**Background**

We clean and survey sewers, and our own workshop equips our crews. Our 900 mm pipes run wet day and night. The crawlers we have sit in the flow, catch rags and film from too low down. We need a tethered sewer pipe inspection crawler for these lines: a self-propelled carrier with a camera and lights. We will build 30 a year.

**Goals**

- Drive in a 900 mm round pipe with water up to 150 mm deep, wheels clear of the water.
- Hold the lens within 10 mm of the pipe's axis. Some lines end in flat-floored culverts 400 mm high, where the lens must come down to 200 mm. The crew sets the height before a run.
- Look ahead, and up to 120° away from ahead on any side. Once turned to the wall, scan a full joint in 15 s.
- Give 2,000 lm of light.
- Travel at 18 m/min, and pull 150 N of tether drag on a slimy pipe wall.
- Cross open joints 50 mm wide.
- Let the crew swap the camera unit or its cable on site without opening a sealed room.

**Constraints**

- Tether: 12 mm thick, with 110 V DC at 4 A, earth, one data pair and one video pair. The crawler may draw 320 W.
- Access is by round shafts, 900 mm clear. The crawler is let down on a line, must land on its wheels, and must survive a 100 mm drop onto a flat floor.
- Mass up to 30 kg, for two people to carry.
- A dead crawler is hauled out backwards by a line with two legs, 1,000 N on each.
- IP68 at 10 m depth, outdoors, -10 to 40 °C.
- The builder is a small machine shop. Its mills travel 500 mm, and two fitters assemble with hand tools and an arbor press.

# The design

**What the pipe decides**

1. **Track width.** In a pipe of 450 mm radius, wheels that clear 150 mm of water must touch the wall at least √(450² − 300²) = 335 mm from the centre plane. I put the contact at 351 mm. The tyres' lowest points then run about 165 mm above the invert. A 500 mm track would touch at 450 − √(450² − 250²) = 76 mm, under water. A compact crawler in the invert loses for the same reason, and would need a far taller camera mast.

2. **Grip.** The wall leans 51° at the contact, so the wheels wedge. At an estimated 26 kg, the wheel loads add up to 255 N / 0.625 = 408 N. With an assumed friction of 0.42 on slime, that bears 171 N of pull.

3. **Layout.** A sealed body 100 mm wide hangs over the flow. A ladder frame on each side carries a slim gear case with four wheels. Motors in the side cases would save the cross shafts, but a 36 mm motor does not fit a case and cover 23 mm thick. So both motors lie in the body, and shafts cross under the frames.

**Eight wheels on a slope**

4. **Wheels.** They are 96 mm across at 105 mm pitch. Over a 50 mm gap a lone wheel would sink 48 − √(48² − 25²) = 7 mm, but the other three on that side carry the crawler. The tyre's outer shoulder is tapered and rounded, and meets the pipe at about 45 mm radius. The tread runs across that shoulder, where the work is done.

5. **Drive.** Pulling 150 N asks 75 N × 0.045 m = 3.4 N m a side. Each motor gives 3.7 N m at 108 rpm. A 15:30 bevel pair and a 41:30 spur stage make 3.7 × 2 × 30/41 = 5.4 N m before losses. The wheels turn at 74 rpm, or 20.9 m/min in the pipe. Steering is by unequal side speeds.

6. **Gear train.** The 41-tooth drive gear turns the two middle wheels, and an idler on each side passes the drive to the end wheels. Chains would need tensioners in a room only 11.5 mm deep. The gears are 42CrMo4, module 1.5.

7. **Bevel support.** At the current limit the pinion's tooth force is about 6.25 N m / 9.5 mm = 660 N. Each pinion therefore sits between a 608 bearing and a bushed steady, which keeps the bending out of the gearhead.

8. **Frames.** I estimate that the 100 mm drop puts 500 N m on one frame's inner joint, or about 1,700 N on that side's wheels. At the first window the two rails, 23 × 25 mm each, see 1,700 × 271 / 4,790 = 96 MPa in 6061-T6 if they share the load evenly. The wheels' middle lies 64 mm ahead of the frame's, so the front rail takes more; even alone it would see 192 MPa, against a yield of 240. Two M8 A4-80 screws hold the joint. They sit low, where the load opens it, and yield near 2 × 22 kN × 15.7 mm = 690 N m if they share evenly. The front one takes more and yields at 345 N m, so its share must be worked out before release.

**Getting the lens to the axis**

9. **Lift.** The pipe's axis lies 284 mm above the wheels' ground line. A parallelogram with 136 mm arms moves the lens from 190 to 287 mm and keeps it level. A single arm would tip the view by more than 50° between culvert and pipe. Height changes only between runs, so a clamp screw sets it. A 150 N gas spring balances the camera while the clamp is slack.

10. **Roll and tilt.** A slip ring gives endless roll, and tilt reaches 135° each way. Both axes use the same small gear motor, 0.35 N m at 15 rpm:
   - Roll, 20:60: 1.05 N m and 30°/s. Fork and head, about 1.6 kg, ask 0.16 N m if they hang 10 mm off axis; seal drag comes on top.
   - Tilt, 20:72: 1.26 N m and 25°/s. The head alone, if as well balanced, asks less than 0.16 N m.
   - Tolerance rings in the large gears slip when the head is forced. The position sensors lie behind them, so the angles are found again.

11. **Light.** Four 600 lm reflector lamps stand in two boxes beside the support. Four small spots on the head follow the lens.

**Keeping water out and the tether unloaded**

12. **Seals.** All fifteen shaft seals have two lips and are rated for 3 bar, against 1 bar at 10 m. Body and camera each hold 0.5 bar of dry gas, and a pressure sensor in each warns of a leak.

13. **Hauling.** Two cords take the tether's pull to snap hooks at the tail, so the plug stays slack. At 1,000 N an M6 eye's thread sees 1,000 / 20.1 = 50 MPa. Its ring, 5 mm wire at 10 mm radius, would be the weak section: 1,000 × 10 / π / 12.3 = 260 MPa in bending. Annealed 316 yields at about 205 MPa, so the tail has M8 lifting eyes, whose 8 mm wire at 14 mm radius sees 1,000 × 14 / π / 50.3 = 89 MPa. They take hooks 80 mm long, rated for 230 kg. The eyes pull 10 mm above the middle of the tail's four M6 screws, so the upper two see 813 / 20.1 = 40 MPa. The gearheads can be driven backwards. When the crawler is dragged out dead, a chopper feeds the motors' output into a 4.7 ohm resistor.

14. **Tail.** It is solid stainless steel. The weight adds grip and holds the centre of mass behind the front eyes of the lowering ropes.

15. **Power and wiring.** Both drives at their limit and the camera take 24 V × (2 × 4.9 + 2) A = 283 W from a 300 W converter. The lead to the camera has a sealed plug at each end, so a swap opens no sealed room.

**Making 30 a year**

- Body, cases, frames and tail are milled from solid. The longest, the side case, is 407 mm and fits the mills. Moulds or patterns for these shapes would serve too few pieces.
- Lift plates, front arms and lamp bar are laser cut from 6.35 mm stainless plate.
- Shafts and axles are turned in 316, then ground and hard chromed for the seals.
- Gears are hobbed. Tyres are moulded onto turned hubs.
- Bought: motors, bevel gears, bearings, seals, gas spring, slip ring, camera, lamps, converter, connector inserts and hooks.

**Order of assembly**

1. Press the half shafts into their sealed housings.
2. Fit bevel gears, shaft units, brake resistor and motor unit in the body, then the electronics. Close the belly.
3. Fit the lift, then the wired carrier and connector.
4. Dowel and bolt on the frames, and slide on the couplings.
5. Mesh each gear train in the open on its cover, put on the case, then the seals and wheels. Bolt the unit to its frame.
6. Build the camera unit on the bench and hang it in the lift. Add gas spring, lead and lamps.
7. Fit the tail and tether plug. Purge, fill with gas and test for leaks.

In service, axle seals are changed from outside once the wheel is off.

**Check against the brief**

| Target | Verdict |
|---|---|
| Wheels above 150 mm of water | Met: 165 mm |
| Lens at 284 mm and 200 mm | Met: 190 to 287 mm |
| 120° view, joint scan in 15 s | Scan met: 12 s. View partly missed: tilt reaches 135°, but at 120° to the left or right a lamp unit comes within about 11° of the picture's middle; the lamp units must move back |
| 2,000 lm | To be measured warm: 2,400 lm at the lamps, about 2,160 lm through glass that passes 90 %; if short, stronger lamps |
| 18 m/min | Met: 20.9 m/min at rated motor speed |
| 150 N pull | To be tested: 171 N if friction is 0.42 |
| 50 mm joints | Met by wheel spacing; to be tried loaded |
| Camera and cable swap | Met: the lead's plugs, four pivot screws and the spring's clip lie outside the sealed rooms |
| Tether and 320 W | To be tested: 283 W at 24 V asks a converter efficiency of 89 % |
| 900 mm shaft | Met with lift down and head straight: about 820 mm |
| Landing on its wheels | Missed until the bridle is worked out: held by the middle of its ropes, the crawler hangs nose down |
| 100 mm drop | To be tested: by estimate the frames' inner joint holds its 500 N m if the front screw takes no more than 345 N m of it, and so do the lift's M8 screws, if the clamp's preload stays under 7.3 kN, but the pivot's comes to 550 MPa and yields at 600 |
| 30 kg | To be tested: estimated 26 kg |
| 1,000 N a leg | To be tested: the tail's M8 eyes see 89 MPa against 205 MPa, and the hooks are rated for 230 kg; eyes and cords need a proof load |
| IP68, -10 to 40 °C | To be tested |

**Trade-offs and open points**

- With the lift down, the centre of mass is only about 10 mm behind the ropes' front eyes, by estimate. The crew must hook the ropes at their front ends; held by the middle, the crawler hangs nose down. A bridle with a single ring must replace the ropes, its legs cut on the weighed crawler to hold the ring over the centre of mass; it has to stow clear of the lift. If the scales put that centre ahead of the front eyes, no bridle holds the crawler level, and the eyes must move forward. The model that follows doesn't have this bridle yet, and can't be released without it.
- On a flat culvert floor there is no wedging, so grip falls to 255 × 0.42 = 107 N. The buyer must still say what drag the tether has there; 150 N would need a tread with a friction of 0.59.
- The inner bevel shaft bearing has an estimated static safety of only 1.6 at the current limit; normal running asks for about 1.
- There is no brake. Shorted motors resist rolling, but the crawler may creep on a slope. I have yet to ask how steep the lines are; if it creeps there, the motors need holding brakes.
- By estimate the drop puts 3,400 N / 26 kg × 5.2 kg = 680 N on the lowered lift. Its clamp screw, 30 mm from the pivot, then takes 680 × 131 / 30 = 3.0 kN, and the pivot about 4.1 kN. The bracket's two screws, 22 mm apart, see (4.1 × 42 − 3.0 × 12) / 22 = 6.2 kN each in shear, about what breaks an M5. So they are M8 A4-80, at 6,200 / 36.6 = 169 MPa, about half their yield in shear. The clamp and pivot screws are loaded 4.2 mm off the plate, and M6 threads would bend: the clamp's would see 3,000 × 4.2 / 12.7 = 990 MPa. With M8 A4-80 threads the clamp's sees 3,000 × 4.2 / 31.3 = 400 MPa, which leaves at most 200 × 36.6 = 7.3 kN for preload; its tightening torque must be set to suit. The pivot's sees 4,100 × 4.2 / 31.3 = 550 MPa and yields at 600, too close for an estimate: it must grow to M10 unless a drop test shows that it holds.

design.py (build123d, millimetres) builds the pieces and their assembly, and ends with product, the parts list, where each made piece names the folder of its shop programs. Its other words: bodies: what moves as one, the first standing still; joins: how the copies of a body hold; joints: a tree, each at 0 in the pose drawn; stops: copies that meet at the end of a range; loops: pins that close a linkage; couples: gears, screws, belts and cables; rolls: how it runs on the floor; cables: drawn only; order: each copy with the way it comes from, and how far; show: about six seconds of the product at work; along: threaded on before the wire is fixed; yearly: how many are made in a year; spec: the ratings, loads, sizes and flows of such a product; drives: what moves each axis; tools: tool points with their payload. Part 1 of 4:

FILE: design.py
"""Wide-track sewer inspection crawler: x to the right, y forward, z up; y = 0 at the cross shafts."""

from collections import namedtuple
from functools import cache
from math import acos, atan2, cos, degrees, hypot, pi, radians, sin, sqrt, tan

from build123d import *


X, Y, Z = Vector(1, 0, 0), Vector(0, 1, 0), Vector(0, 0, 1)
SIDES = (1, -1)
CUT = Mode.SUBTRACT

# Shop standards
PITCHES = {2: 0.4, 2.5: 0.45, 3: 0.5, 4: 0.7, 5: 0.8, 6: 1}
CLEARANCE = {2: 2.4, 2.5: 2.9, 3: 3.4, 4: 4.5, 5: 5.5, 6: 6.6, 8: 9}
CAP_HEAD = {2: 3.8, 2.5: 4.5, 3: 5.5, 4: 7, 5: 8.5, 6: 10, 8: 13}  # ISO 4762
BUTTON_HEAD = {3: 5.7, 4: 7.6, 5: 9.5, 6: 10.5}  # ISO 7380
SUNK_HEAD = 2.24  # ISO 10642, in diameters
WASHER_T = 1.6  # ISO 7089 M6 and M8
LEAD, EDGE, BREAK = 0.4, 0.8, 0.3  # lead-in, edge chamfer, and the break of an edge that a hand meets
SLIP, PRESS = 0.04, 0.03  # off or on a shaft's diameter
BOND, DOWEL_PLAY, HEX_PLAY = 0.1, 0.03, 0.1  # play of a glued seat, of a dowel's loose end, and across a driving hexagon
CORD, GROOVE_W, GROOVE_H, CORD_OUT = 2, 2.7, 1.5, 3  # cord seals, and how far they lie outside their rooms
RING_W, RING_H, DEEP_SQUEEZE = 2, 1.2, 1.15  # grooves of 1.5 mm O-rings; the shallower one is for glass and shafts
GLAND_W, GLAND_H = 2.65, 1.55  # shaft grooves of 2 mm O-rings
PLATE, THIN_PLATE = 6.35, 3.04  # stock stainless plate
KEYWAY = {2: (1.2, 1), 3: (1.8, 1.4), 4: (2.5, 1.8)}  # DIN 6885: depth in the shaft and in the hub
BEARINGS = {"608": (8, 22, 7, 12.5), "6800": (10, 19, 5, 12.9), "6801": (12, 21, 5, 14.9), "6901": (12, 24, 6, 15.8), "6001": (12, 28, 8, 17.1)}
SEALS = {"Axle": (12, 22, 7), "Shaft": (15, 24, 7), "Bevel": (15, 28, 7), "Roll": (24, 34, 7), "Tilt": (12, 19, 5)}  # their tracks are ground and hard chromed
PORT_THREAD, MAGNET = 8, (6, 3)  # M8 x 1, for fill valves and grease plugs

# Wheels and gear train
WHEEL_R, WHEEL_W, WHEEL_PITCH, WHEEL_X, HUB_R, TREADS = 48, 15, 105, 342, 33, 20
AXLE_SHOULDER, WHEEL_COLLAR = 7, (22, 1.9)  # from the wheel's inner face; collar: diameter and thickness
HUB_SEAT, SHOULDER, TREAD = (AXLE_SHOULDER + WHEEL_COLLAR[1], 17), (7, 37), (3.5, 3)  # shoulder: where it starts, and its smallest radius; tread: width and depth
AXLE_Z = WHEEL_R
AXLE_YS = [(k - 1.5) * WHEEL_PITCH for k in range(4)]
IDLER_YS = (-WHEEL_PITCH, WHEEL_PITCH)
MODULE, WHEEL_TEETH, IDLER_TEETH, BACKLASH = 1.5, 30, 41, 0.08
SHAFT_Z = AXLE_Z + sqrt((MODULE * (WHEEL_TEETH + IDLER_TEETH) / 2) ** 2 - (WHEEL_PITCH / 2) ** 2)
WHEEL_GEAR_W, IDLER_W, RING_T, GEAR_RECESS, BUSH_L = 9, 10, 1.5, 2, 11.2
JOURNAL, WHEEL_HEX, SEAL_JOURNAL, SHAFT_D, IDLER_PIN, IDLER_BORE = 12, 8, 15, 15.875, 10, 14
AXLE_BEARING_SEAT, PIN_GRIP, PIN_SEAT = BEARINGS["6801"][1] + 0.01, IDLER_PIN - 0.02, IDLER_PIN + SLIP  # H7, P7 and F8

# Side cases
COVER_X, CASE_X, FLOOR_X, CASE_OUT, BOSS_X, BOSS_D = 317, 324, 335.5, 340, 348.5, 30
CASE_BOTTOM, CASE_END, CASE_NOSE = 16, 191, 216
CASE_STEPS = ((150, 109), (89, 121))  # where each step of the top begins, and its height
WHEEL_ROOM, IDLER_ROOM, CUSP_R = 25, 33.25, 10
CASE_SCREWS = [(s * y, z) for s in SIDES for y, z in ((27.5, 23.5), (77.5, 23.5), (132.5, 23.5), (181, 23.5), (52.5, 85), (176, 84))]
CASE_HOLES = ((69, 121), (161, 97), (208, 97))  # tapped for guide rollers
AXLE_X, PIN_X, PIN_L = 319.2, 318.5, 20
JACKING_HOLE, GREASE_PORT = (158, 87), (AXLE_YS[2], 30)

# Ladder frames
FRAME_IN, FRAME_OUT, FRAME_Y, FRAME_L, FRAME_Z, FRAME_T = 50, 330, -64, 180, 97, 25
WINDOWS, WINDOW_L = ((72, 172), (201, 297)), 134
INNER_BOLTS, OUTER_BOLTS, FRAME_DOWELS = 46, 71, 25
INNER_BOLT, INNER_BOLT_PITCH = 8, 1.25
UNDER_FRAME = FRAME_Z - 0.3  # case and cover stay clear of the frame, so that the dowels alone set their height
BOLT_Z, INNER_BOLT_Z = FRAME_Z + FRAME_T / 2, FRAME_Z + 8.5  # the inner bolts lie low, where the wheels' load opens the joint

# Body
BODY_W, BODY_BOTTOM, BODY_TOP, BODY_REAR, BODY_FRONT = FRAME_IN, 30, FRAME_Z + FRAME_T, -206, 38
TAIL_W, TAIL_END, NOSE_W, NOSE_END, NOSE_TOP, NOTCH_Y, LUG_END = 40, -254, 34, 58, 94, -12.5, 24
BAY_R, VALVE_Z = 9, 70
LOWER_BAY, LOWER_ROOF = ((-38, 38), (-184, 26)), 82
UPPER_BAY, UPPER_FLOOR = ((-24, 24), (-197, -32)), 92
BELLY_T = 6
BELLY_SCREWS = [(s * 46, y) for s in SIDES for y in (30, -27, -81, -135, -192)]
WEB_HOLE_Y, CONVERTER_Y, CONVERTER_HOLES = -128.5, -165, (13.1, 23.6)
CONVERTER_H, CONVERTER_PINS, EARTH_X, EARTH_LUG = 13, (5, 25, 4), 13.5, (0.8, 6, 8)  # lug: thickness, reach, height
INLET_PLUG = (10, 20, 7)
DUMP_AT, DUMP_SIZE, DUMP_HOLE, DUMP_LEADS, DUMP_WAY_X = (-10, -96), (16, 21, 5), 5.5, (5, 5), -14.5  # brake resistor, TO-247; hole: from its end; leads: half pitch and length
BOARD_T, STANDOFF, BOARD_SPACER = 1.6, 8, 3
DRIVE_BOARD, DRIVE_BOARD_Y, DRIVE_BOARD_HOLES = (44, 86), -78, (17.5, 32)
DRIVE_PLUGS = {"supply": (0, -37), "motor": (16, -21), "encoder": (18, 21), "tether": (-1, 31.5), "head": (0, 38.3), "brake": (0, -12.7)}  # motor and encoder: one each side

# Main drive
MOTOR_X, MOTOR_Y, MOTOR_D, MOTOR_L, MOTOR_PCD, MOTOR_BOSS = 19, -42, 36, (47, 63, 14), 28, 22  # lengths of gearhead, motor and encoder
MOTOR_PLATE_T, MOTOR_PLATE_TOP, MOTOR_FOOT_W, MOTOR_FOOT_L, MOTOR_FOOT_YS = 9, 85, 20, 27.6, (-28.5, -19.5)
MOTOR_SHAFT, MOTOR_KEY, MOTOR_BEARING_Y = (8, 34), (10.5, 12), 1.8  # key: where it starts, and its length
MOTOR_BEARING_SEAT = BEARINGS["608"][1] - 0.02  # N7
STEADY_BUSH, STEADY_HALF, STEADY_BOLT, STEADY_DOWEL = (10, 6), 25.4, 8, 16  # each pinion lies between its 608 and this bush: outside and length
STEADY_FIX_Z = MOTOR_PLATE_TOP - SHAFT_Z - MOTOR_PLATE_T / 2
PINION_TEETH, BEVEL_TEETH, BEVEL_FACE, PINION_SCREW = 15, 30, 8, -28.5
BEVEL_FRONT, BEVEL_BACK = 9, 23.5  # from the cone's apex
SPIGOT_L, FLANGE_T, HOUSING_LIP, HOUSING_NOSE = 7, 4.5, 1, 8.5  # nose: from the circlip to the end
SPACER_HUB = (15.4, 0.5)  # an inner spacer touches the inner rings only: diameter and height
Housing = namedtuple("Housing", "name bearing spigot flange pcd clip groove")  # clip: where the DIN 472 groove begins
OUTER_HOUSING, INNER_HOUSING = Housing("Shaft", "6901", 32, 50, 42, 17.5, 25.2), Housing("Bevel", "6001", 36, 53, 45, 24.5, 29.4)
INNER_SHAFT_X, JOINT_X, OUTER_SHAFT_X, COUPLING_L, COUPLING_D = 25.5, 188, 335, 28, 22

# Tail; solid stainless steel gives the tyres grip, and keeps the centre of mass behind the ropes' front eyes
TAIL_SCREWS, TAIL_GRIP, TAIL_DOWEL = ((14, 42), (14, 74)), 22, (28, 50)
TOW_BLOCK_L, TOW_BLOCK_Z, TOW_SCREW, TOW_EYE = 22, 84, (33, 92), (29.5, 68)
SIDE_BLOCK, SIDE_BLOCK_SCREWS = ((0, 17), (-272, -211), (84, 120)), ((-220, 102), (-244, 102))
EYE_H, EYE_R, EYE_WIRE = 16, 10, 5
TOW_EYE_H, TOW_EYE_R, TOW_WIRE = 18, 14, 8  # the tail's lifting eyes, DIN 580 M8; their hooks are of the same wire
HOOK_L, HOOK_BENDS, HOOK_GATE = 80, (10.4, 16), (12.8, 41.6)  # DIN 5299 C

# Carrier and tether connector
CARRIER_FLOOR, CARRIER_TOP, CHANNEL_W, CARRIER_FRONT, HORN_END, RAIL_X = 126, 135, 30.2, -14, 16, 35
CARRIER_SCREW_YS, FRONT_TAB_Y, TAB_YS, HANDLE_X, HANDLE_YS = (-59, -160), -24, (-85, -108), 42, (-3, -187)
FOOT_W, FOOT_YS, FOOT_SCREW_YS, FEED_Y, FEED_D = 30, (-128, -18), (-66, -100), -83, 8
PLUG_Z, SOCKET_Y, SOCKET_L, SOCKET_D, SOCKET_FLAT, PORT_Y = 149, -146, 110, 34, 14, -88
RING_THREAD, BARREL_D, BARREL_L, PLUG_NOSE, INSERT_D, SOCKET_BORE = 40, 35, 76, 24, 18, 11
TETHER_D, LEAD_D = 12, 10
FOOT_RING, FOOT_OVAL = 44, (33, 6.25)  # O-rings under and on the foot, round the feed hole and both screws; oval: straight and radius
RING_ZS, RING_CLIP, COLLAR_T = (-10, 8), -12, 5
PLUG_KEYS, KEY_SLOT = ((11.5, 10.5), (24.5, 8)), 3.2  # pins that clock the plug and the pin insert: place and inner radius
CONTACT_PCD, CONTACT_D, CUP, TERMINAL_BORE = 9, 1.5, (2, 4), 15  # solder cups: diameter and length; they lie 2 mm from the bore
PIN_SEAT_Z, TERMINAL_END, SOCKET_SEAT_Z = 34, 52, 8  # where the inserts seat, and the end of the room behind the pins
POT_D, POT_ZS, JACKET_END = 17, (-50, 5), -25  # the plug's potting chamber
TETHER_SEAL, SEAL_FREE, SEAL_WASHER = (20, 8), 9.5, 2  # seal: diameter and squeezed length
COLLET, COLLET_CONE, GLAND_THREAD, GLAND_ROOM, BOOT_SEAT, BOOT_BORE = (6.5, 18, 14), 20, 24, 13, (22, 26), 20.8  # collet: its barrel, its length, its nose
COLLET_Z, SPANNER_FLAT = POT_ZS[0] - SEAL_WASHER - TETHER_SEAL[1], (19, 10)  # the gland screw's flats: across and length

# Lift
PIVOT_Z, PIVOT_SPAN, ARM_L, ARM_R, LIFT_ANGLE, LIFT_LOW, LIFT_HIGH = 105, 90, 136, 10, 52, 15, 77
TOP_Y, TOP_Z = ARM_L * cos(radians(LIFT_ANGLE)), PIVOT_Z + ARM_L * sin(radians(LIFT_ANGLE))
BUSH_FLANGE, CLAMP_R, QUADRANT_R, ARM_WALL = 1, 30, 38, 7
CHEEK_X, ARM_W = NOSE_W + PLATE, NOSE_W - BUSH_FLANGE - 0.15
BASE_PLATE_SCREWS, CRADLE_SCREWS = ((48, 60), (48, 82)), ((130, 236), (165, 236))
SPRING_FOOT, SPRING_HEAD = (66, 58), (TOP_Y + 60, TOP_Z)  # the gas spring's pins; it balances the camera over the whole range
SPRING_L, SPRING_STROKE, SPRING_ROD, SPRING_TUBE, SPRING_BODY, SPRING_END, SPRING_EYE = 185, 60, 6, 15, 90, 16, (6.1, 12, 6)
STUD_SEAT, STUD_COLLAR, STUD_CLIP = 8, 5, 11.4
LIFT_SCREW = 8  # bracket, clamp and lower front pivots; they take the drop with the lift down
WEB_L, WEB_T, WEB_HOLES = 114, 3, ((0, 76, 46), (13.5, 16, 22), (-13.5, 16, 22), (22, 47, 4.2), (-22, 47, 4.2))

# Camera support and junction block
LENS_Z, SUPPORT_W, SUPPORT_REAR, SUPPORT_FRONT, SUPPORT_BORE, CORNER = 262, NOSE_W, 103, 248, 60, 27
BULKHEAD_T, BULKHEAD_L, JUNCTION_T, JUNCTION_L, JUNCTION_SPIGOT = 6, 17, 7, 34, 9
SUPPORT_L = SUPPORT_FRONT - BULKHEAD_T - SUPPORT_REAR
LID_W, LID_H, LID_T, LID_SCREW, LID_RING = 22, 23, 3, (15.5, 16), 31
SOCKET_THREAD, SOCKET_GRIP, JUNCTION_SOCKET_Y, SIGHT_Y = 16, 5, -21, -20
LEAD_SOCKET_H, PLUG_L = 4, 22
ELBOW_KNEE, ELBOW_LEG, ELBOW_ANGLE, ELBOW_TURN = 17, 15, 90, 150  # the lead's upper plug points to the left rear
HEAD_BOARD_D, HEAD_BOARD_PCD, VALVE_Y = 57, 48, 150
HEAD_PLUGS = {"feed": (0, 22), "slip ring": (0, 17), "roll motor": (0, 10), "lamp": (10, -21)}  # lamp: one each side

# Roll and tilt drives
FINE_MODULE, SMALL_TEETH, ROLL_TEETH, TILT_TEETH, FINE_BACKLASH, FINE_W = 0.5, 20, 60, 72, 0.08, 4
ROLL_OFFSET, TILT_OFFSET = FINE_MODULE * (SMALL_TEETH + ROLL_TEETH) / 2, FINE_MODULE * (SMALL_TEETH + TILT_TEETH) / 2
SMALL_MOTOR_L, SMALL_SCREW, SMALL_WALL, PINION_HUB, PINION_L = (28, 25, 5), 6.5, 3, 4.5, 9.5  # lengths of the four-stage gearhead, motor and encoder
ROLL_SEAT, ROLL_GEAR_L, ROLL_FLANGE, ROLL_PCD, ROLL_PILOT, WIRE_BORE = 16, 11, (1, 5), 30, 14, 8
STEADY_Z, STEADY_R, STEADY_SCREWS, PINION_ROOM = SMALL_WALL + PINION_L + 0.4, 3.5, (-11, -16), 8.7  # each pinion lies between its gearhead and a bronze steady
CAGE_L, CAGE_PCD, CAGE_GAP, SLIP_RING_SCREW, ROTOR_D = 19, 47, 0.3, 8.5, 6  # the gap lets the cage squeeze the roll bearing's split ring
GAS_FLUTE = (3, 8.5)  # two flutes lead the dry gas past the slip ring's sleeve: diameter and length
INDEX_AT, INDEX_SENSOR, INDEX_WALL, SEAL_WALL = (18, 15), (4, 15), 2.5, 1.5  # the wall before the sensor holds the gas, and takes the drill's point
CLUTCH_L, CLUTCH_ROOM, TRUNNION_BORE, STOP_SEAT = 6, 1.5, 5.5, 2.98  # tolerance rings: length, and room on the diameter
CORE_D, CORE_STEP, PAIR_D, PAIR_STEP = 0.9, 0.5, 1.2, 1.5  # four cores and two fine bundles lie side by side, on their way into the head
TILT_MOTOR_X, TILT_GEAR_X, BRACKET_SCREWS = 20, 28.2, ((24.5, 11), (24.5, -11))
TILT_GEAR_L, TILT_RECESS, TILT_CLUTCH_Z = 12.2, 2.5, 3.6  # the gear lies between its circlip and the bearing's inner ring, with 0.1 of play
ANGLE_SENSOR, COIL_R, COIL_PITCH, COIL_START = (12, 4), 10, 4.5, (-34, -2)
CROSSED_ROLLER_BEARING_D = 20  # bore
CROSSED_ROLLER_BEARING_OD = 36  # outer diameter
CROSSED_ROLLER_BEARING_B = 8  # width
CROSSED_ROLLER_BEARING_PITCH = 27.7  # rollers' circle
CROSSED_ROLLER_BEARING_ROLLER = 3.0  # roller diameter, about
CROSSED_ROLLER_BEARING_SEAM = 36  # diameter at which the split shows

# Fork and head, about the tilt axis
TILT_Y, HEAD_W, HEAD_FLAT, HEAD_L, DRUM_R, DRUM_END, DOME_END = 326, 51, 27, 12.5, 48, -30, -40
HEAD_ROOM, HEAD_WALL_X, HEAD_FLOOR, TILT_BEARING_X = 45.5, 39.5, -24, 40.5
HEAD_CORNER, HEAD_LEDGE, HEAD_SEAL_OUT = 14, -9, 2.3  # the room is square down to the ledge, which gives the tilt motor its length
CAMERA_XS, CAMERA_ZS, CAMERA_REAR, CAMERA_EAR = (-15.5, 15.5), (-27.5, 14.5), -34.5, (19, -20)
FORK_IN, FORK_OUT, FORK_R, FORK_BASE, FORK_POCKET_X, FORK_COVER_T = 54, 64, 22, -60, 58.5, 3
FORK_REAR = SUPPORT_FRONT + ROLL_FLANGE[1] - TILT_Y
WAY_Y, WAY_D, POCKET_R, COVER_OVAL, FLANGE_RING = -65, 7, 12.2, (57, 14), 17
HEAD_PLUG, HEAD_PLUG_Y = (16, 14, 5), -34
SLIM_PLUG, SLIM_PLUG_XS, SLIM_PLUG_Z, CLIP_T = (6.5, 18, 5), {"tilt": -31.5, "front": -22.5}, 6, 0.8  # 8.2 across their corners, they pass the tilt bearing
FORK_SCREWS = ((-56, 17.5), (-56, -17.5), (-20, 17.5), (-20, -17.5), (17.5, 0))
TRUNNION_SCREW, TRUNNION_RING, STOP_R, STOP_ANGLE, TILT_RANGE = 8.7, 55.4, 17, 150, 135
FRONT_T, GUARD_END, WINDOW_Y, WINDOW_THREAD, POD_AT, POD_L = 9, 33, 24, 36, 26.5, 19.5
WINDOW_RING_L, POD_RING = 6, 11
FRONT_SCREWS = [(s * a, t * b) for a, b in ((24, 46.3), (46.3, 24)) for s in SIDES for t in SIDES]

# Lamps
BAR_W, BAR_YS, BAR_Z, BAR_SCREW, LAMP_X, LAMP_SCREW = 104, (173, 197), 308, (28.5, 188), 83, 11
LAMP_BOX_H, LAMP_PITCH, LAMP_D, LAMP_THREAD, BEZEL_THREAD, CUP_L, BEZEL_SEAT = 122, 62, 60, 26, 57, 34, 24
LAMP_BOX_D = BAR_YS[1] - BAR_YS[0]
GLASS_D, GLASS_Z, GLASS_RING, BEZEL_GAP = 55, CUP_L + 0.2, 52, 0.5  # the bezel draws the glass onto the cup's rim, inside its O-ring
GASKET_T, GASKET_ROOM = 0.6, 0.5  # between bezel and glass
NECK_L, NECK_COLLAR, NECK_SEAT = 9.5, 1.5, (26.4, 4)  # the cup's collar keeps its O-ring behind the lead-in; seat: diameter and depth
RING_LEAD, RING_LEAD_ANGLE = 1.2, 20  # ISO 3601-2: the mouth is wider than the free O-ring


# ---------------------------------------------------------------- features


def at(point, way=Z, spin=0):
    """A place whose z axis points along way; its x axis is +X (+Y if way lies along X), turned by spin."""
    return Location(Plane(point, x_dir=Y if abs(way.X) > 0.9 else X, z_dir=way)) * Rot(0, 0, spin)


def circle(pcd, count, start=45):
    return [(pcd / 2 * cos(radians(start + 360 * k / count)), pcd / 2 * sin(radians(start + 360 * k / count))) for k in range(count)]


def corners(a, b):
    return [(s * a, t * b) for s in SIDES for t in SIDES]


def outline(points, plane=Plane.XY):
    """A sketch through points (u, v) or (u, v, corner radius)."""
    flat = [p[:2] for p in points]
    turning = sum(a[0] * b[1] - a[1] * b[0] for a, b in zip(flat, flat[1:] + flat[:1]))
    with BuildSketch(plane) as sketch:
        Polygon(*(flat if turning > 0 else flat[::-1]), align=None)
        for u, v, r in (p for p in points if len(p) == 3 and p[2]):
            fillet(sketch.vertices().sort_by_distance((u, v, 0))[0], r)
    return sketch.sketch


def oblong(us, vs, r=0, plane=Plane.XY):
    return outline([(us[0], vs[0], r), (us[1], vs[0], r), (us[1], vs[1], r), (us[0], vs[1], r)], plane)


def octagon(half, flat, plane):
    return outline([(half, flat), (flat, half), (-flat, half), (-half, flat), (-half, -flat), (-flat, -half), (flat, -half), (half, -flat)], plane)


def across_y(y):
    """The sketch plane (x, z) at y; it extrudes toward -y."""
    return Plane.XZ.offset(-y)


def block(xs, ys, zs, r=0, mode=Mode.ADD):
    extrude(oblong(xs, ys, r, Plane.XY.offset(min(zs))), abs(zs[1] - zs[0]), mode=mode)


def turned(points, *places, mode=Mode.ADD):
    """Revolves points (radius, z) or (radius, z, corner radius) about z, at each place."""
    solid = revolve(outline(points, Plane.XZ), Axis.Z, mode=Mode.PRIVATE)
    add([place * solid for place in places or [Location()]], mode=mode)


def tube(inner, outer, zs, *places, c=0, mode=Mode.ADD):
    (a, b), r = zs, outer / 2
    skin = [(r - c, a), (r, a + c), (r, b - c), (r - c, b)] if c else [(r, a), (r, b)]
    turned([(inner / 2, a), *skin, (inner / 2, b)], *places, mode=mode)


def hole(spots, way, *steps, lead=0):
    """Stepped holes, each step (diameter, depth), from spots on a face that looks along way."""
    r = steps[0][0] / 2
    points, top = [(0, 0), (r + lead, 0)] if lead else [(0, 0)], -lead
    for d, depth in steps:
        points += [(d / 2, top), (d / 2, -depth)]
        top = -depth
    turned([*points, (0, top)], *[at(spot, way) for spot in spots], mode=CUT)


def tapped(spots, way, d, depth, pitch=None):
    pitch = pitch or PITCHES[d]
    hole(spots, way, (d, depth), (d - pitch, depth + 2.5 * pitch))


def reamed(spots, way, d, depth):
    hole(spots, way, (d, depth), (d - 0.2, depth + 1), lead=LEAD)


def countersunk(spots, way, d, depth):
    hole(spots, way, (CLEARANCE[d], depth), lead=(SUNK_HEAD * d - CLEARANCE[d]) / 2)


def ring_groove(bore, *places):
    tube(bore - 0.4, bore - 0.4 + 2 * RING_W, (-RING_H, 0), *places, mode=CUT)


def ring_lead(spots, way, d):
    """The cone that leads an O-ring into a bore of d."""
    mouth = d / 2 + RING_LEAD * tan(radians(RING_LEAD_ANGLE))
    turned([(0, 0), (mouth, 0), (d / 2, -RING_LEAD), (0, -RING_LEAD)], *[at(spot, way) for spot in spots], mode=CUT)


def oval(straight, radius, plane=Plane.XY):
    with BuildSketch(plane) as sketch:
        SlotCenterToCenter(straight, 2 * radius)
    return sketch.sketch


def oval_groove(straight, radius, place):
    """For a 1.5 mm O-ring that is laid long, along the place's x."""
    land = oval(straight, radius + RING_W / 2) - oval(straight, radius - RING_W / 2)
    add(place * extrude(land, RING_H, dir=-Z, mode=Mode.PRIVATE), mode=CUT)


def gland(d, z):
    """The points of an O-ring groove that starts at z, in a spigot for a bore of d."""
    return [((d - SLIP) / 2, z), (d / 2 - GLAND_H, z), (d / 2 - GLAND_H, z + GLAND_W), ((d - SLIP) / 2, z + GLAND_W)]


def cord_groove(room, plane):
    face = room.faces()[0].outer_wire()
    land = Face(face.offset_2d(CORD_OUT + GROOVE_W / 2), [face.offset_2d(CORD_OUT - GROOVE_W / 2)])
    extrude(plane * land, GROOVE_H, dir=-plane.z_dir, mode=CUT)


def keyseat(d, width, zs):
    """A milled keyway, P9, on the +x side of a shaft along z."""
    with BuildSketch(Plane.YZ.offset(d / 2 - KEYWAY[width][0])) as slot:
        with Locations((0, sum(zs) / 2)):
            SlotOverall(abs(zs[1] - zs[0]), width - PRESS, rotation=90)
    extrude(slot.sketch, width, mode=CUT)


def keyway(d, width, zs):
    block((0, d / 2 + KEYWAY[width][1]), (-width / 2, width / 2), zs, mode=CUT)


def rim(part, axis, *ends):
    """The outer edges of the first (0) or last (-1) faces along an axis."""
    return [e for end in ends for f in part.faces().filter_by(axis).group_by(axis)[end] for e in f.outer_wire().edges()]


def flank(module, teeth, backlash, r):
    """Half the angle of an involute tooth at radius r, 20 degree pressure angle."""
    pitch_r = module * teeth / 2
    roll = acos(min(pitch_r * cos(radians(20)) / r, 1))
    return (pi * module / 2 - backlash) / (2 * pitch_r) + tan(radians(20)) - radians(20) - tan(roll) + roll


def spur(module, teeth, backlash, z):
    """The sketch of a spur gear with a tooth on +x."""
    tip, root = module * (teeth / 2 + 1), module * (teeth / 2 - 1.25)
    start = max(module * teeth / 2 * cos(radians(20)), root + 0.3 * module)
    radii = [start, start + 0.4 * (tip - start), tip]
    angles = [flank(module, teeth, backlash, r) for r in radii]
    foot = min(angles[0] + 0.15 * module / root, 0.94 * pi / teeth)
    polar = lambda r, a: (r * cos(a), r * sin(a), z)
    edges = []
    for k in range(teeth):
        a = 2 * pi * k / teeth
        rise, fall = ([polar(r, a + s * h) for r, h in zip(radii, angles)] for s in (-1, 1))
        edges += [Edge.make_line(polar(root, a - foot), rise[0]), Edge.make_three_point_arc(*rise), Edge.make_line(rise[2], fall[2]), Edge.make_three_point_arc(*fall[::-1]),
                  Edge.make_line(fall[0], polar(root, a + foot)), Edge.make_line(polar(root, a + foot), polar(root, a + 2 * pi / teeth - foot))]
    return Face(Wire(edges))


def meshing(phase, teeth, other_teeth, toward):
    """The spin of a gear that lies toward (degrees) from one with this phase."""
    return toward + 180 + 180 / other_teeth - (phase - toward) * teeth / other_teeth


# ---------------------------------------------------------------- body


def make_body():
    with BuildPart() as body:
        block((-BODY_W, BODY_W), (BODY_REAR, BODY_FRONT), (BODY_BOTTOM, BODY_TOP))
        block((-NOSE_W, NOSE_W), (BODY_FRONT, NOSE_END), (BODY_BOTTOM, NOSE_TOP))
        block((-BODY_W, BODY_W), (LUG_END, NOSE_END), (NOSE_TOP, BODY_TOP), mode=CUT)
        block((-NOSE_W, NOSE_W), (NOTCH_Y, NOSE_END), (NOSE_TOP, BODY_TOP), 5, CUT)  # room for the rear arm
        # bays for motors and boards
        block(*LOWER_BAY, (BODY_BOTTOM, LOWER_ROOF), BAY_R, CUT)
        seat = MOTOR_FOOT_W + BOND / 2  # the motor plate slides forward in it, into mesh
        block((-seat, seat), (MOTOR_Y - 10 - BAY_R, MOTOR_Y + MOTOR_FOOT_L + STEADY_BUSH[1] + BAY_R), (LOWER_ROOF, MOTOR_PLATE_TOP), BAY_R, CUT)
        block(*UPPER_BAY, (UPPER_FLOOR, BODY_TOP), BAY_R, CUT)
        cord_groove(oblong(*UPPER_BAY, BAY_R), Plane.XY.offset(BODY_TOP))
        for x, d in ((0, 12), (DUMP_WAY_X, 11.5)):  # for the leads of the motors and of the brake resistor
            hole([(x, WEB_HOLE_Y, UPPER_FLOOR)], Z, (d, UPPER_FLOOR - LOWER_ROOF), lead=LEAD)
        tapped([(*DUMP_AT, LOWER_ROOF)], -Z, 3, 6.5)
        tapped([(0, y, MOTOR_PLATE_TOP) for y in MOTOR_FOOT_YS], -Z, 4, 8.5)
        tapped([(x, CONVERTER_Y + y, UPPER_FLOOR) for x, y in corners(*CONVERTER_HOLES)], Z, 3, 9)
        hole([(EARTH_X, WEB_HOLE_Y, UPPER_FLOOR)], Z, (4, UPPER_FLOOR - LOWER_ROOF))
        tapped([(x, DRIVE_BOARD_Y + y, UPPER_FLOOR) for x, y in corners(*DRIVE_BOARD_HOLES)], Z, 3, 6.5)
        tapped([(x, y, BODY_BOTTOM) for x, y in BELLY_SCREWS], -Z, 4, 8)
        hole([(0, NOSE_END, VALVE_Z)], Y, (PORT_THREAD, 8), (PORT_THREAD - 1, NOSE_END - LOWER_BAY[1][1] + 1))  # for the fill valve
        for s in SIDES:
            tapped([(s * RAIL_X, y, BODY_TOP) for y in (*CARRIER_SCREW_YS, FRONT_TAB_Y)], Z, 4, 10)
            hole([(s * BODY_W, 0, SHAFT_Z)], s * X, (INNER_HOUSING.spigot, BODY_W - LOWER_BAY[0][1] + 1), lead=EDGE)
            tapped([(s * BODY_W, y, SHAFT_Z + z) for y, z in circle(INNER_HOUSING.pcd, 4)], s * X, 3, 6)
            tapped([(s * BODY_W, FRAME_Y + t * INNER_BOLTS, INNER_BOLT_Z) for t in SIDES], s * X, INNER_BOLT, 18.5, INNER_BOLT_PITCH)
            reamed([(s * BODY_W, FRAME_Y + t * FRAME_DOWELS, BOLT_Z) for t in SIDES], s * X, 6, 10)
            hole([(s * BODY_W, 0, PIVOT_Z)], s * X, (14, BODY_W - CHEEK_X), (10, BODY_W - NOSE_W))
            tapped([(s * NOSE_W, y, z) for y, z in BASE_PLATE_SCREWS], s * X, LIFT_SCREW, 11, INNER_BOLT_PITCH)
            tapped([(s * x, BODY_REAR, z) for x, z in TAIL_SCREWS], -Y, 6, 14.5)
            hole([(s * TAIL_DOWEL[0], BODY_REAR, TAIL_DOWEL[1])], -Y, (6, 10), lead=LEAD)
    return body.part


def make_tail_block():
    with BuildPart() as tail:
        block((-TAIL_W, TAIL_W), (TAIL_END, BODY_REAR), (BODY_BOTTOM, BODY_TOP))
        chamfer(tail.edges(), BREAK)
        length = BODY_REAR - TAIL_END
        for s in SIDES:
            hole([(s * x, TAIL_END, z) for x, z in TAIL_SCREWS], -Y, (11, length - TAIL_GRIP), (CLEARANCE[6], length))
            reamed([(s * TAIL_DOWEL[0], BODY_REAR, TAIL_DOWEL[1])], Y, 6 + DOWEL_PLAY, 11)
            tapped([(s * TAIL_W, y, z) for y, z in SIDE_BLOCK_SCREWS], s * X, 5, 10)
            tapped([(s * TOW_SCREW[0], TAIL_END, TOW_SCREW[1])], -Y, 6, 14.5)
            tapped([(s * TOW_EYE[0], TAIL_END, TOW_EYE[1])], -Y, 8, 15, 1.25)
    return tail.part


def make_belly_plate():
    with BuildPart() as plate:
        block((-BODY_W, BODY_W), (BODY_REAR, BODY_FRONT), (-BELLY_T, 0), 3)
        chamfer(rim(plate, Axis.Z, 0), LEAD)
        cord_groove(oblong(*LOWER_BAY, BAY_R), Plane.XY)
        hole([(x, y, 0) for x, y in BELLY_SCREWS], Z, (CLEARANCE[4], BELLY_T))
    return plate.part


def make_carrier():
    with BuildPart() as carrier:
        extrude(outline([(-BODY_W, BODY_REAR, 6), (BODY_W, BODY_REAR, 6), (BODY_W, HORN_END, 2), (NOSE_W, HORN_END), (NOSE_W, CARRIER_FRONT, 3.5),
                         (-NOSE_W, CARRIER_FRONT, 3.5), (-NOSE_W, HORN_END), (-BODY_W, HORN_END, 2)], Plane.XY.offset(BODY_TOP)), CARRIER_TOP - BODY_TOP)
        block((-CHANNEL_W, CHANNEL_W), (BODY_REAR + 3, HORN_END), (CARRIER_FLOOR, CARRIER_TOP), 3.5, CUT)
        block((-CHANNEL_W, CHANNEL_W), (BODY_REAR, BODY_REAR + 10), (CARRIER_FLOOR + 3, CARRIER_TOP), mode=CUT)  # low rear lip
        hole([(0, FEED_Y, CARRIER_FLOOR)], Z, (14, CARRIER_FLOOR - BODY_TOP), lead=LEAD)
        hole([(0, y, CARRIER_FLOOR) for y in FOOT_SCREW_YS], Z, (CLEARANCE[4], CARRIER_FLOOR - BODY_TOP))
        ring_groove(FOOT_RING, at((0, FEED_Y, CARRIER_FLOOR)))
        height = CARRIER_TOP - BODY_TOP
        for s in SIDES:
            hole([(s * RAIL_X, y, CARRIER_TOP) for y in CARRIER_SCREW_YS], Z, (7.6, 4.5), (CLEARANCE[4], height))
            hole([(s * RAIL_X, FRONT_TAB_Y, CARRIER_TOP)], Z, (CLEARANCE[4], height))
            tapped([(s * RAIL_X, y, CARRIER_TOP) for y in TAB_YS], Z, 4, 8)
            hole([(s * HANDLE_X, y, CARRIER_TOP) for y in HANDLE_YS], Z, (6, height))
    return carrier.part


def make_motor_plate():
    """Its foot reaches forward over the bevel pinions; each bore takes a motor's boss and the bearing behind its pinion"""
    top, half, neck = MOTOR_PLATE_TOP - SHAFT_Z, LOWER_BAY[0][1] - 0.5, MOTOR_FOOT_W
    with BuildPart() as plate:
        extrude(outline([(-half, -19, 3), (half, -19, 3), (half, 19, 3), (neck, 19, 5), (neck, top), (-neck, top), (-neck, 19, 5), (-half, 19, 3)], across_y(MOTOR_PLATE_T)), MOTOR_PLATE_T)
        block((-neck, neck), (MOTOR_PLATE_T, MOTOR_FOOT_L), (top - MOTOR_PLATE_T, top))
        for s in SIDES:
            hole([(s * MOTOR_X, MOTOR_PLATE_T, 0)], Y, (MOTOR_BEARING_SEAT, MOTOR_PLATE_T), lead=LEAD)
            hole([(s * MOTOR_X + x, 0, z) for x, z in circle(MOTOR_PCD, 4)], -Y, (CLEARANCE[3], MOTOR_PLATE_T))
        hole([(0, y - MOTOR_Y, top) for y in MOTOR_FOOT_YS], Z, (CLEARANCE[4], MOTOR_PLATE_T))
        tapped([(s * STEADY_BOLT, MOTOR_FOOT_L, STEADY_FIX_Z) for s in SIDES], Y, 4, 9.5)
        reamed([(s * STEADY_DOWEL, MOTOR_FOOT_L, STEADY_FIX_Z) for s in SIDES], Y, 3, 7)
    return plate.part


def make_bevel_steady():
    """Dowelled to the motor plate's foot, it bears the ends of both motor shafts, so that the tooth force stays out of the gearheads"""
    (seat, thick), top, neck = STEADY_BUSH, MOTOR_PLATE_TOP - SHAFT_Z - 0.3, MOTOR_FOOT_W - 0.2
    half = [(STEADY_HALF, -9, 7), (STEADY_HALF, 3, 8), (neck, 15, 10), (neck, top, 2)]
    with BuildPart() as steady:
        extrude(outline([*half, *[(-x, z, r) for x, z, r in half[::-1]]], across_y(thick)), thick)
        for s in SIDES:
            hole([(s * MOTOR_X, thick, 0)], Y, (seat, thick), lead=0.3)
            hole([(s * STEADY_BOLT, thick, STEADY_FIX_Z)], Y, (CLEARANCE[4], thick))
            hole([(s * STEADY_DOWEL, thick, STEADY_FIX_Z)], Y, (3 + DOWEL_PLAY, thick))
    return steady.part


def make_tow_block():
    with BuildPart() as tow:
        block((-TAIL_W, TAIL_W), (-TOW_BLOCK_L, 0), (TOW_BLOCK_Z, BODY_TOP))
        chamfer(rim(tow, Axis.Y, 0, -1), EDGE)
        hole([(s * TOW_SCREW[0], 0, TOW_SCREW[1]) for s in SIDES], Y, (CLEARANCE[6], TOW_BLOCK_L))
    return tow.part


def make_side_block():
    """Spans the seam between tail block and tow block; turned over, it fits the other side."""
    (_, thick), ys, zs = SIDE_BLOCK
    with BuildPart() as side:
        extrude(oblong(ys, ((zs[0] - zs[1]) / 2, (zs[1] - zs[0]) / 2), 3, Plane.YZ), thick)
        chamfer(rim(side, Axis.X, 0, -1), 1.5)
        countersunk([(thick, y, 0) for y, _ in SIDE_BLOCK_SCREWS], X, 5, thick)
    return side.part


# ---------------------------------------------------------------- tether connector


def make_connector_foot():
    with BuildPart() as foot:
        block((-FOOT_W, FOOT_W), FOOT_YS, (CARRIER_FLOOR, CARRIER_TOP), 3)
        turned([(0, 0), (7 - SLIP / 2, 0), (7 - SLIP / 2, -3), (0, -3)], at((0, FEED_Y, CARRIER_FLOOR)))  # pilot
        hole([(0, FEED_Y, CARRIER_TOP)], Z, (FEED_D, CARRIER_TOP - BODY_TOP))
        oval_groove(*FOOT_OVAL, at((0, FEED_Y, CARRIER_TOP), Z, 90))
        hole([(0, y, CARRIER_TOP) for y in FOOT_SCREW_YS], Z, (CLEARANCE[4], CARRIER_TOP - CARRIER_FLOOR))
    return foot.part


def make_clamp_tab():
    with BuildPart() as tab:
        block((-12, 6), (TAB_YS[1] - 6, TAB_YS[0] + 6), (0, THIN_PLATE), 1.5)
        hole([(0, y, THIN_PLATE) for y in TAB_YS], Z, (CLEARANCE[4], THIN_PLATE))
    return tab.part


def make_front_tab():
    with BuildPart() as tab:
        extrude(outline([(6, 9, 1.5), (-19.5, 9, 1.5), (-19.5, -1, 1.5), (-9, -11, 1.5), (6, -5, 3)]), THIN_PLATE)
        hole([(0, 0, THIN_PLATE)], Z, (CLEARANCE[4], THIN_PLATE))
    return tab.part


def make_connector_housing():
    """Along z from the tether's end; it stands on its +y flat."""
    r, thread, bore, room, thread_end = SOCKET_D / 2, RING_THREAD / 2, SOCKET_BORE / 2, TERMINAL_BORE / 2, RING_ZS[1]
    with BuildPart() as housing:
        turned([(PLUG_NOSE / 2 + EDGE, 0), (thread - 0.7, 0), (thread, 0.7), (thread, thread_end - 0.7), (thread - 0.7, thread_end), (r, thread_end), (r, 73), (r - 1, 73), (r - 1, 76), (r, 76),
                (r, SOCKET_L - 4), (r - 4, SOCKET_L), (bore, SOCKET_L), (bore, TERMINAL_END), (room, TERMINAL_END), (room, PIN_SEAT_Z),
                (INSERT_D / 2, PIN_SEAT_Z), (INSERT_D / 2, 22), (PLUG_NOSE / 2, 22), (PLUG_NOSE / 2, EDGE)])
        tapped([(0, 0, SOCKET_L)], Z, SOCKET_THREAD, SOCKET_GRIP + 2, 1)  # for the lead's socket
        block((-r, r), (SOCKET_FLAT, r), (16, SOCKET_L), mode=CUT)
        block((-r, r), (-r, -SOCKET_FLAT), (31, 65), mode=CUT)
        hole([(0, SOCKET_FLAT, y - SOCKET_Y) for y in FOOT_SCREW_YS], Y, (4, SOCKET_FLAT))
        hole([(0, SOCKET_FLAT, FEED_Y - SOCKET_Y)], Y, (FEED_D, SOCKET_FLAT))
        hole([(0, r, z) for z, _ in PLUG_KEYS], Y, (STOP_SEAT, r))  # retaining compound seals the pins
        hole([(0, -SOCKET_FLAT, PORT_Y - SOCKET_Y)], -Y, (5, SOCKET_FLAT), lead=(SUNK_HEAD - 1) * 5 / 2)  # vent, opened to purge the body with dry gas
        tapped([(0, -SOCKET_FLAT, 38)], -Y, 3, 3.5)  # for a sonde clip
    return housing.part


def make_plug_barrel():
    """Along z, with its collar's seat at 0. The slot finds the housing's key before the thread or the contacts meet.
    Behind the insert lie the potting chamber, the seat of the tether's seal, and the gland's thread"""
    r, nose, room, pot, seat, thread = BARREL_D / 2, (PLUG_NOSE - SLIP) / 2, TERMINAL_BORE / 2, POT_D / 2, TETHER_SEAL[0] / 2, GLAND_THREAD / 2
    (back, front), floor = POT_ZS, GLAND_ROOM - BARREL_L
    with BuildPart() as barrel:
        turned([(thread + LEAD, -BARREL_L), (r - LEAD, -BARREL_L), (r, LEAD - BARREL_L),
                (r, RING_CLIP), (16.5, RING_CLIP), (16.5, RING_CLIP + 1.6), (r, RING_CLIP + 1.6), (r, -COLLAR_T), (19.2, -COLLAR_T), (19.2, 0), (nose, 0),  # DIN 471 groove
                *gland(PLUG_NOSE, 3), (nose, 19.2), (nose - EDGE, 20), (INSERT_D / 2 + LEAD, 20), (INSERT_D / 2, 20 - LEAD), (INSERT_D / 2, SOCKET_SEAT_Z), (room, SOCKET_SEAT_Z), (room, front),
                (pot, front), (pot, back), (seat, back), (seat, floor + LEAD), (seat + LEAD, floor), (thread, floor), (thread, LEAD - BARREL_L)])
        extrude(oval(12, KEY_SLOT / 2, Plane((0, INSERT_D / 2 - 0.5, PLUG_KEYS[0][0] + 5.5), x_dir=Z, z_dir=Y)), 4, mode=CUT)
    return barrel.part


GLAND_KNEE = COLLET_Z - COLLET[0]  # where the screw's cone meets the collet
GLAND_ZS = (1.5 - BARREL_L, GLAND_KNEE + 0.8)


def make_gland_screw():
    """Its cone closes the collet on the tether, and the collet squeezes the seal; the boot sits on its tail"""
    thread, tail, mouth, slope = GLAND_THREAD / 2, BOOT_SEAT[0] / 2, COLLET[2] / 2 + 0.1, tan(radians(COLLET_CONE))
    r, end, (a, b) = TETHER_SEAL[0] / 2, -BARREL_L - BOOT_SEAT[1], GLAND_ZS
    with BuildPart() as screw:
        turned([(mouth + EDGE, end), (tail - EDGE, end), (tail, end + EDGE), (tail, a - 1), (thread, a), (thread, b - 0.7), (thread - 0.7, b),
                (r + (b - GLAND_KNEE) * slope, b), (mouth, GLAND_KNEE - (r - mouth) / slope), (mouth, end + EDGE)])
        for s in SIDES:
            block((s * SPANNER_FLAT[0] / 2, s * thread), (-tail, tail), (end, end + SPANNER_FLAT[1]), mode=CUT)
    return screw.part


def make_plug_ring():
    """Knurled; it draws the barrel's collar onto the housing, and a circlip keeps it on the barrel."""
    thread, bore, (a, b) = RING_THREAD / 2, BARREL_D / 2 + 0.15, RING_ZS
    with BuildPart() as ring:
        turned([(bore, a), (22 - EDGE, a), (22, a + EDGE), (22, b - EDGE), (22 - EDGE, b), (thread + 0.3, b), (thread, b - 0.3), (thread, -COLLAR_T), (bore, -COLLAR_T)])
    return ring.part


# ---------------------------------------------------------------- cross shafts and frames


def shaft_housing(kind):
    r, seat, flange, length = (kind.spigot - SLIP) / 2, BEARINGS[kind.bearing][1] / 2, SPIGOT_L + FLANGE_T, kind.clip + HOUSING_NOSE
    lip, skin, brim, groove = seat - 2, seat + 3, kind.flange / 2, kind.groove / 2
    with BuildPart() as housing:
        turned([(lip, 0), (r - EDGE, 0), (r, EDGE), *gland(kind.spigot, 2.4), (r, SPIGOT_L), (brim, SPIGOT_L), (brim, flange - LEAD), (brim - LEAD, flange),
                (skin, flange), (skin, length - EDGE), (skin - EDGE, length), (seat + LEAD, length), (seat, length - LEAD),
                (seat, kind.clip + 1.3), (groove, kind.clip + 1.3), (groove, kind.clip), (seat, kind.clip), (seat, HOUSING_LIP), (lip, HOUSING_LIP)])
        hole([(x, y, flange) for x, y in circle(kind.pcd, 4)], Z, (CLEARANCE[3], FLANGE_T))
    return housing.part


def make_shaft_housing():
    return shaft_housing(OUTER_HOUSING)


def make_bevel_housing():
    return shaft_housing(INNER_HOUSING)


def bearing_spacer(kind):
    _, outer, width, _ = BEARINGS[kind.bearing]
    with BuildPart() as spacer:
        tube(outer - 4, outer - 0.1, (0, kind.clip - HOUSING_LIP - 2 * width), c=0.3)
    return spacer.part


def make_bearing_spacer():
    return bearing_spacer(OUTER_HOUSING)


def make_bevel_spacer():
    return bearing_spacer(INNER_HOUSING)


def inner_spacer(kind):
    """As long as the outer spacer, in which its rim centres it. It leads the press's force from inner ring to inner ring, past the balls"""
    bore, outer, width, _ = BEARINGS[kind.bearing]
    length, i, hub, brim = kind.clip - HOUSING_LIP - 2 * width, bore / 2 + 0.1, SPACER_HUB[0] / 2, outer / 2 - 2.3
    with BuildPart() as spacer:
        half = [(i, LEAD), (i + LEAD, 0), (hub, 0), (hub, SPACER_HUB[1]), (brim, SPACER_HUB[1])]
        turned([*half, *[(r, length - z) for r, z in half[::-1]]])
    return spacer.part


def make_inner_bearing_spacer():
    return inner_spacer(OUTER_HOUSING)


def make_inner_bevel_spacer():
    return inner_spacer(INNER_HOUSING)


def make_thrust_ring():
    with BuildPart() as ring:
        tube(JOURNAL + 0.1, 15, (0, RING_T))
    return ring.part


def half_shaft(length, clip, shoulder, key):
    """From the gear's end: a DIN 471 groove that ends at clip, the journal up to shoulder, drawn bar, and the coupling's seat."""
    j, bar, seat = JOURNAL / 2, SHAFT_D / 2, length - COUPLING_L / 2 + 0.3
    with BuildPart() as shaft:
        turned([(0, 0), (j - LEAD, 0), (j, LEAD), (j, clip - 1.1), (5.75, clip - 1.1), (5.75, clip), (j, clip), (j, shoulder), (SEAL_JOURNAL / 2 - LEAD, shoulder), (SEAL_JOURNAL / 2, shoulder + 1),
                (SEAL_JOURNAL / 2, shoulder + 10), (bar, shoulder + 10), (bar, seat), (j - SLIP / 2, seat), (j - SLIP / 2, length - LEAD), (j - LEAD, length), (0, length)])
        keyseat(JOURNAL, 4, (-4, clip + key + 2))
        keyseat(JOURNAL, 4, (length - 13, length + 4))
    return shaft.part


def make_inner_half_shaft():
    return half_shaft(JOINT_X - 0.5 - INNER_SHAFT_X, MOTOR_X + BEVEL_FRONT - INNER_SHAFT_X, BODY_W - SPIGOT_L + INNER_HOUSING.clip - INNER_SHAFT_X, 10)


def make_outer_half_shaft():
    return half_shaft(OUTER_SHAFT_X - JOINT_X - 0.5, OUTER_SHAFT_X - (CASE_X - HOUSING_LIP + RING_T + IDLER_W - GEAR_RECESS), OUTER_SHAFT_X - CASE_X + OUTER_HOUSING.clip, 8)


def hub_profile(bore, outer, zs, c=LEAD):
    (a, b), i, o = zs, bore / 2, outer / 2
    return [(i, a + LEAD), (i + LEAD, a), (o - c, a), (o, a + c), (o, b - c), (o - c, b), (i + LEAD, b), (i, b - LEAD)]


def make_coupling():
    """Floats between the two half shafts' shoulders, under the frame's rung"""
    zs = (-COUPLING_L / 2, COUPLING_L / 2)
    with BuildPart() as coupling:
        turned(hub_profile(JOURNAL, COUPLING_D, zs, EDGE))
        keyway(JOURNAL, 4, zs)
    return coupling.part

def make_ladder_frame():
    with BuildPart() as frame:
        block((FRAME_IN, FRAME_OUT), (-FRAME_L / 2, FRAME_L / 2), (-FRAME_T / 2, FRAME_T / 2))
        for xs in WINDOWS:
            block(xs, (-WINDOW_L / 2, WINDOW_L / 2), (-FRAME_T, FRAME_T), 5, CUT)
        chamfer([e for f in frame.faces().filter_by(Axis.Z) for e in f.edges()], EDGE)
        hole([(FRAME_IN, s * INNER_BOLTS, INNER_BOLT_Z - BOLT_Z) for s in SIDES], -X, (CLEARANCE[INNER_BOLT], WINDOWS[0][0] - FRAME_IN))
        tapped([(FRAME_OUT, s * OUTER_BOLTS, 0) for s in SIDES], X, 6, 16.5)
        for x, way, d in ((FRAME_IN, -X, 6 + DOWEL_PLAY), (FRAME_OUT, X, 6)):
            hole([(x, s * FRAME_DOWELS, 0) for s in SIDES], way, (d, 12), lead=LEAD)  # for dowels
    return frame.part


# ---------------------------------------------------------------- side units


@cache
def gear_room():
    """The outline (y, z) of the room for the seven gears."""
    with BuildSketch() as room:
        with Locations(*[(y, AXLE_Z) for y in AXLE_YS]):
            Circle(WHEEL_ROOM, mode=Mode.ADD)
        with Locations(*[(y, SHAFT_Z) for y in (0, *IDLER_YS)]):
            Circle(IDLER_ROOM)
        fillet([v for v in room.vertices() if min(abs(v.Y - AXLE_Z), abs(v.Y - SHAFT_Z)) > 5], CUSP_R)
    return room.sketch


def side_case(side):
    (low_y, low_z), (high_y, high_z) = CASE_STEPS
    rear, front = FRAME_Y - FRAME_L / 2, FRAME_Y + FRAME_L / 2
    with BuildPart() as case:
        extrude(outline([(-CASE_END, CASE_BOTTOM, 8), (CASE_END, CASE_BOTTOM, 12), (CASE_NOSE, 46, 12), (CASE_NOSE, FRAME_Z, 3), (low_y + 3, FRAME_Z, 5), (low_y - 3, low_z, 6),
                         (high_y + 3, low_z, 5), (high_y - 3, high_z, 6), (rear, high_z, 3), (rear, FRAME_Z, 3.5), (-CASE_END, FRAME_Z, 12)], Plane.YZ.offset(CASE_X)), CASE_OUT - CASE_X)
        chamfer(rim(case, Axis.X, -1), EDGE)
        extrude(oblong((rear - 3.5, front + 3.5), (UNDER_FRAME, 2 * FRAME_Z), 3.5, Plane.YZ.offset(CASE_X)), FRAME_OUT - CASE_X, mode=CUT)  # the frame's rebate
        turned([(0, 0), (BOSS_D / 2, 0), (BOSS_D / 2, BOSS_X - CASE_OUT), (0, BOSS_X - CASE_OUT)], *[at((CASE_OUT, y, AXLE_Z), X) for y in AXLE_YS])
        # gear room, seats of bearings and seals
        extrude(Plane.YZ.offset(CASE_X) * gear_room(), FLOOR_X - CASE_X, dir=X, mode=CUT)
        cord_groove(gear_room(), Plane((CASE_X, 0, 0), x_dir=-Y, z_dir=-X))
        hole([(FLOOR_X, y, AXLE_Z) for y in AXLE_YS], -X, (AXLE_BEARING_SEAT, BEARINGS["6801"][2]), (18, BOSS_X - FLOOR_X), lead=LEAD)
        hole([(BOSS_X, y, AXLE_Z) for y in AXLE_YS], X, SEALS["Axle"][1:], lead=LEAD)  # the seals are changed from outside
        hole([(FLOOR_X, y, SHAFT_Z) for y in IDLER_YS], -X, (PIN_SEAT, PIN_X + PIN_L - FLOOR_X + 0.2), lead=LEAD)
        tapped([(CASE_X, y, z) for y, z in CASE_SCREWS], -X, 4, 10)
        hole([(FRAME_OUT, FRAME_Y + s * OUTER_BOLTS, BOLT_Z) for s in SIDES], -X, (CLEARANCE[6], CASE_OUT - FRAME_OUT))
        hole([(FRAME_OUT, FRAME_Y + s * FRAME_DOWELS, BOLT_Z) for s in SIDES], -X, (6 + DOWEL_PLAY, CASE_OUT - FRAME_OUT), lead=LEAD)
        tapped([((CASE_X + CASE_OUT) / 2, y, z) for y, z in CASE_HOLES], Z, 5, 8)
        if side < 0:
            mirror(about=Plane.YZ, mode=Mode.REPLACE)
    return case.part


def make_right_side_case():
    return side_case(1)


def make_left_side_case():
    return side_case(-1)


def make_side_cover():
    thick = CASE_X - COVER_X
    with BuildPart() as cover:
        extrude(outline([(-CASE_END, CASE_BOTTOM, 8), (CASE_END, CASE_BOTTOM, 8), (CASE_END, UNDER_FRAME, 12), (-CASE_END, UNDER_FRAME, 12)], Plane.YZ.offset(COVER_X)), thick)
        chamfer(rim(cover, Axis.X, 0), EDGE)
        countersunk([(COVER_X, y, z) for y, z in CASE_SCREWS], -X, 4, thick)
        hole([(CASE_X, y, AXLE_Z) for y in AXLE_YS], X, (AXLE_BEARING_SEAT, BEARINGS["6801"][2] + 0.2), (17, 5.6), lead=LEAD)
        hole([(CASE_X, y, SHAFT_Z) for y in IDLER_YS], X, (PIN_GRIP, CASE_X - PIN_X), lead=LEAD)
        hole([(COVER_X, s * JACKING_HOLE[0], JACKING_HOLE[1]) for s in SIDES], -X, (4, thick))  # two screws in these push the case off
        hole([(COVER_X, *GREASE_PORT)], -X, (PORT_THREAD, thick))  # to grease, drain and leak-test the case
        hole([(COVER_X, 0, SHAFT_Z)], -X, (OUTER_HOUSING.spigot, thick), lead=EDGE)
        tapped([(COVER_X, y, SHAFT_Z + z) for y, z in circle(OUTER_HOUSING.pcd, 4)], -X, 3, 4.5)  # blind, so that no water passes
    return cover.part


def make_axle():
    j, corner = JOURNAL / 2, WHEEL_HEX / 2 + 0.7
    collar, floor, shoulder, end = (x - AXLE_X for x in (CASE_X + RING_T + WHEEL_GEAR_W, FLOOR_X, WHEEL_X + AXLE_SHOULDER, WHEEL_X + HUB_SEAT[1] - 0.5))
    with BuildPart() as axle:
        turned([(0, 0), (j - LEAD, 0), (j, LEAD), (j, collar), (7.4, collar), (7.4, floor), (j, floor), (j, shoulder - 1), (j - 0.3, shoulder), (corner, shoulder), (corner, end - 1), (corner - 1, end), (0, end)])
        with BuildSketch(Plane.XY.offset(shoulder)) as flats:  # the hexagon that drives the wheel
            Circle(JOURNAL)
            RegularPolygon((WHEEL_HEX - HEX_PLAY) / 2, 6, major_radius=False, mode=CUT)
        extrude(flats.sketch, end - shoulder, mode=CUT)
        tapped([(0, 0, end)], Z, 4, 10)
        keyseat(JOURNAL, 4, (collar - WHEEL_GEAR_W - 2, floor + 0.5))
    return axle.part


def side_gear(teeth, width, bore, key=0, recess=0):
    with BuildPart() as gear:
        extrude(spur(MODULE, teeth, BACKLASH, 0), width, dir=Z)
        hole([(0, 0, 0)], -Z, (bore, width), lead=LEAD)
        if recess:
            hole([(0, 0, width)], Z, (21, recess))
        if key:
            keyway(bore, key, (0, width))
    return gear.part


def make_wheel_gear():
    return side_gear(WHEEL_TEETH, WHEEL_GEAR_W, JOURNAL, 4)


def make_drive_gear():
    return side_gear(IDLER_TEETH, IDLER_W, JOURNAL, 4, GEAR_RECESS)


def make_idler_gear():
    return side_gear(IDLER_TEETH, IDLER_W, IDLER_BORE)


def make_idler_bush():
    with BuildPart() as bush:
        turned(hub_profile(IDLER_PIN + 0.09, IDLER_BORE + 0.05, (0, BUSH_L)))  # pressing closes the bore by 0.04
    return bush.part


def make_wheel_hub():
    (a, b), bore = HUB_SEAT, WHEEL_HEX / 2 - 0.1
    with BuildPart() as hub:
        turned([(bore, a), (18, a), (18, 0), (HUB_R, 0), (HUB_R, WHEEL_W), (HUB_R - 3, WHEEL_W), (14, b), (bore, b)])
        hexagon(WHEEL_HEX, HUB_SEAT, CUT)
    return hub.part


def make_tyre():
    """Tapered on its outer shoulder, which runs on the pipe's wall; the tread follows the taper"""
    (start, tip), (width, depth) = SHOULDER, TREAD
    half_angle = atan2(WHEEL_R - tip, WHEEL_W - start) / 2
    knee, end = (WHEEL_R - depth, start - depth * tan(half_angle)), tip - 2
    with BuildPart() as tyre:
        turned([(HUB_R, 0), (WHEEL_R, 0), (WHEEL_R, start, 8), (tip, WHEEL_W, 3), (HUB_R, WHEEL_W)])
        section = outline([(knee[0], 0), (WHEEL_R + 1, 0), (WHEEL_R + 1, WHEEL_W), (end, WHEEL_W), (end, knee[1] + (knee[0] - end) / tan(2 * half_angle)), (*knee, 8 - depth)], Plane.XZ)
        groove = extrude(section, width / 2, both=True, mode=Mode.PRIVATE)
        with PolarLocations(0, TREADS):
            add(groove, mode=CUT)
    return tyre.part


def make_wheel_collar():
    """Bears on the axle's shoulder, steel on steel, and gives the hub a broad seat"""
    with BuildPart() as collar:
        tube(0, WHEEL_COLLAR[0], (0, WHEEL_COLLAR[1]))
        hexagon(WHEEL_HEX + HEX_PLAY, (0, WHEEL_COLLAR[1]), CUT)
    return collar.part


def make_wheel_cap():
    with BuildPart() as cap:
        turned([(0, 0), (11, 0), (11, 2.5), (10, 3.5), (0, 3.5)])
        countersunk([(0, 0, 3.5)], Z, 4, 3.5)
    return cap.part
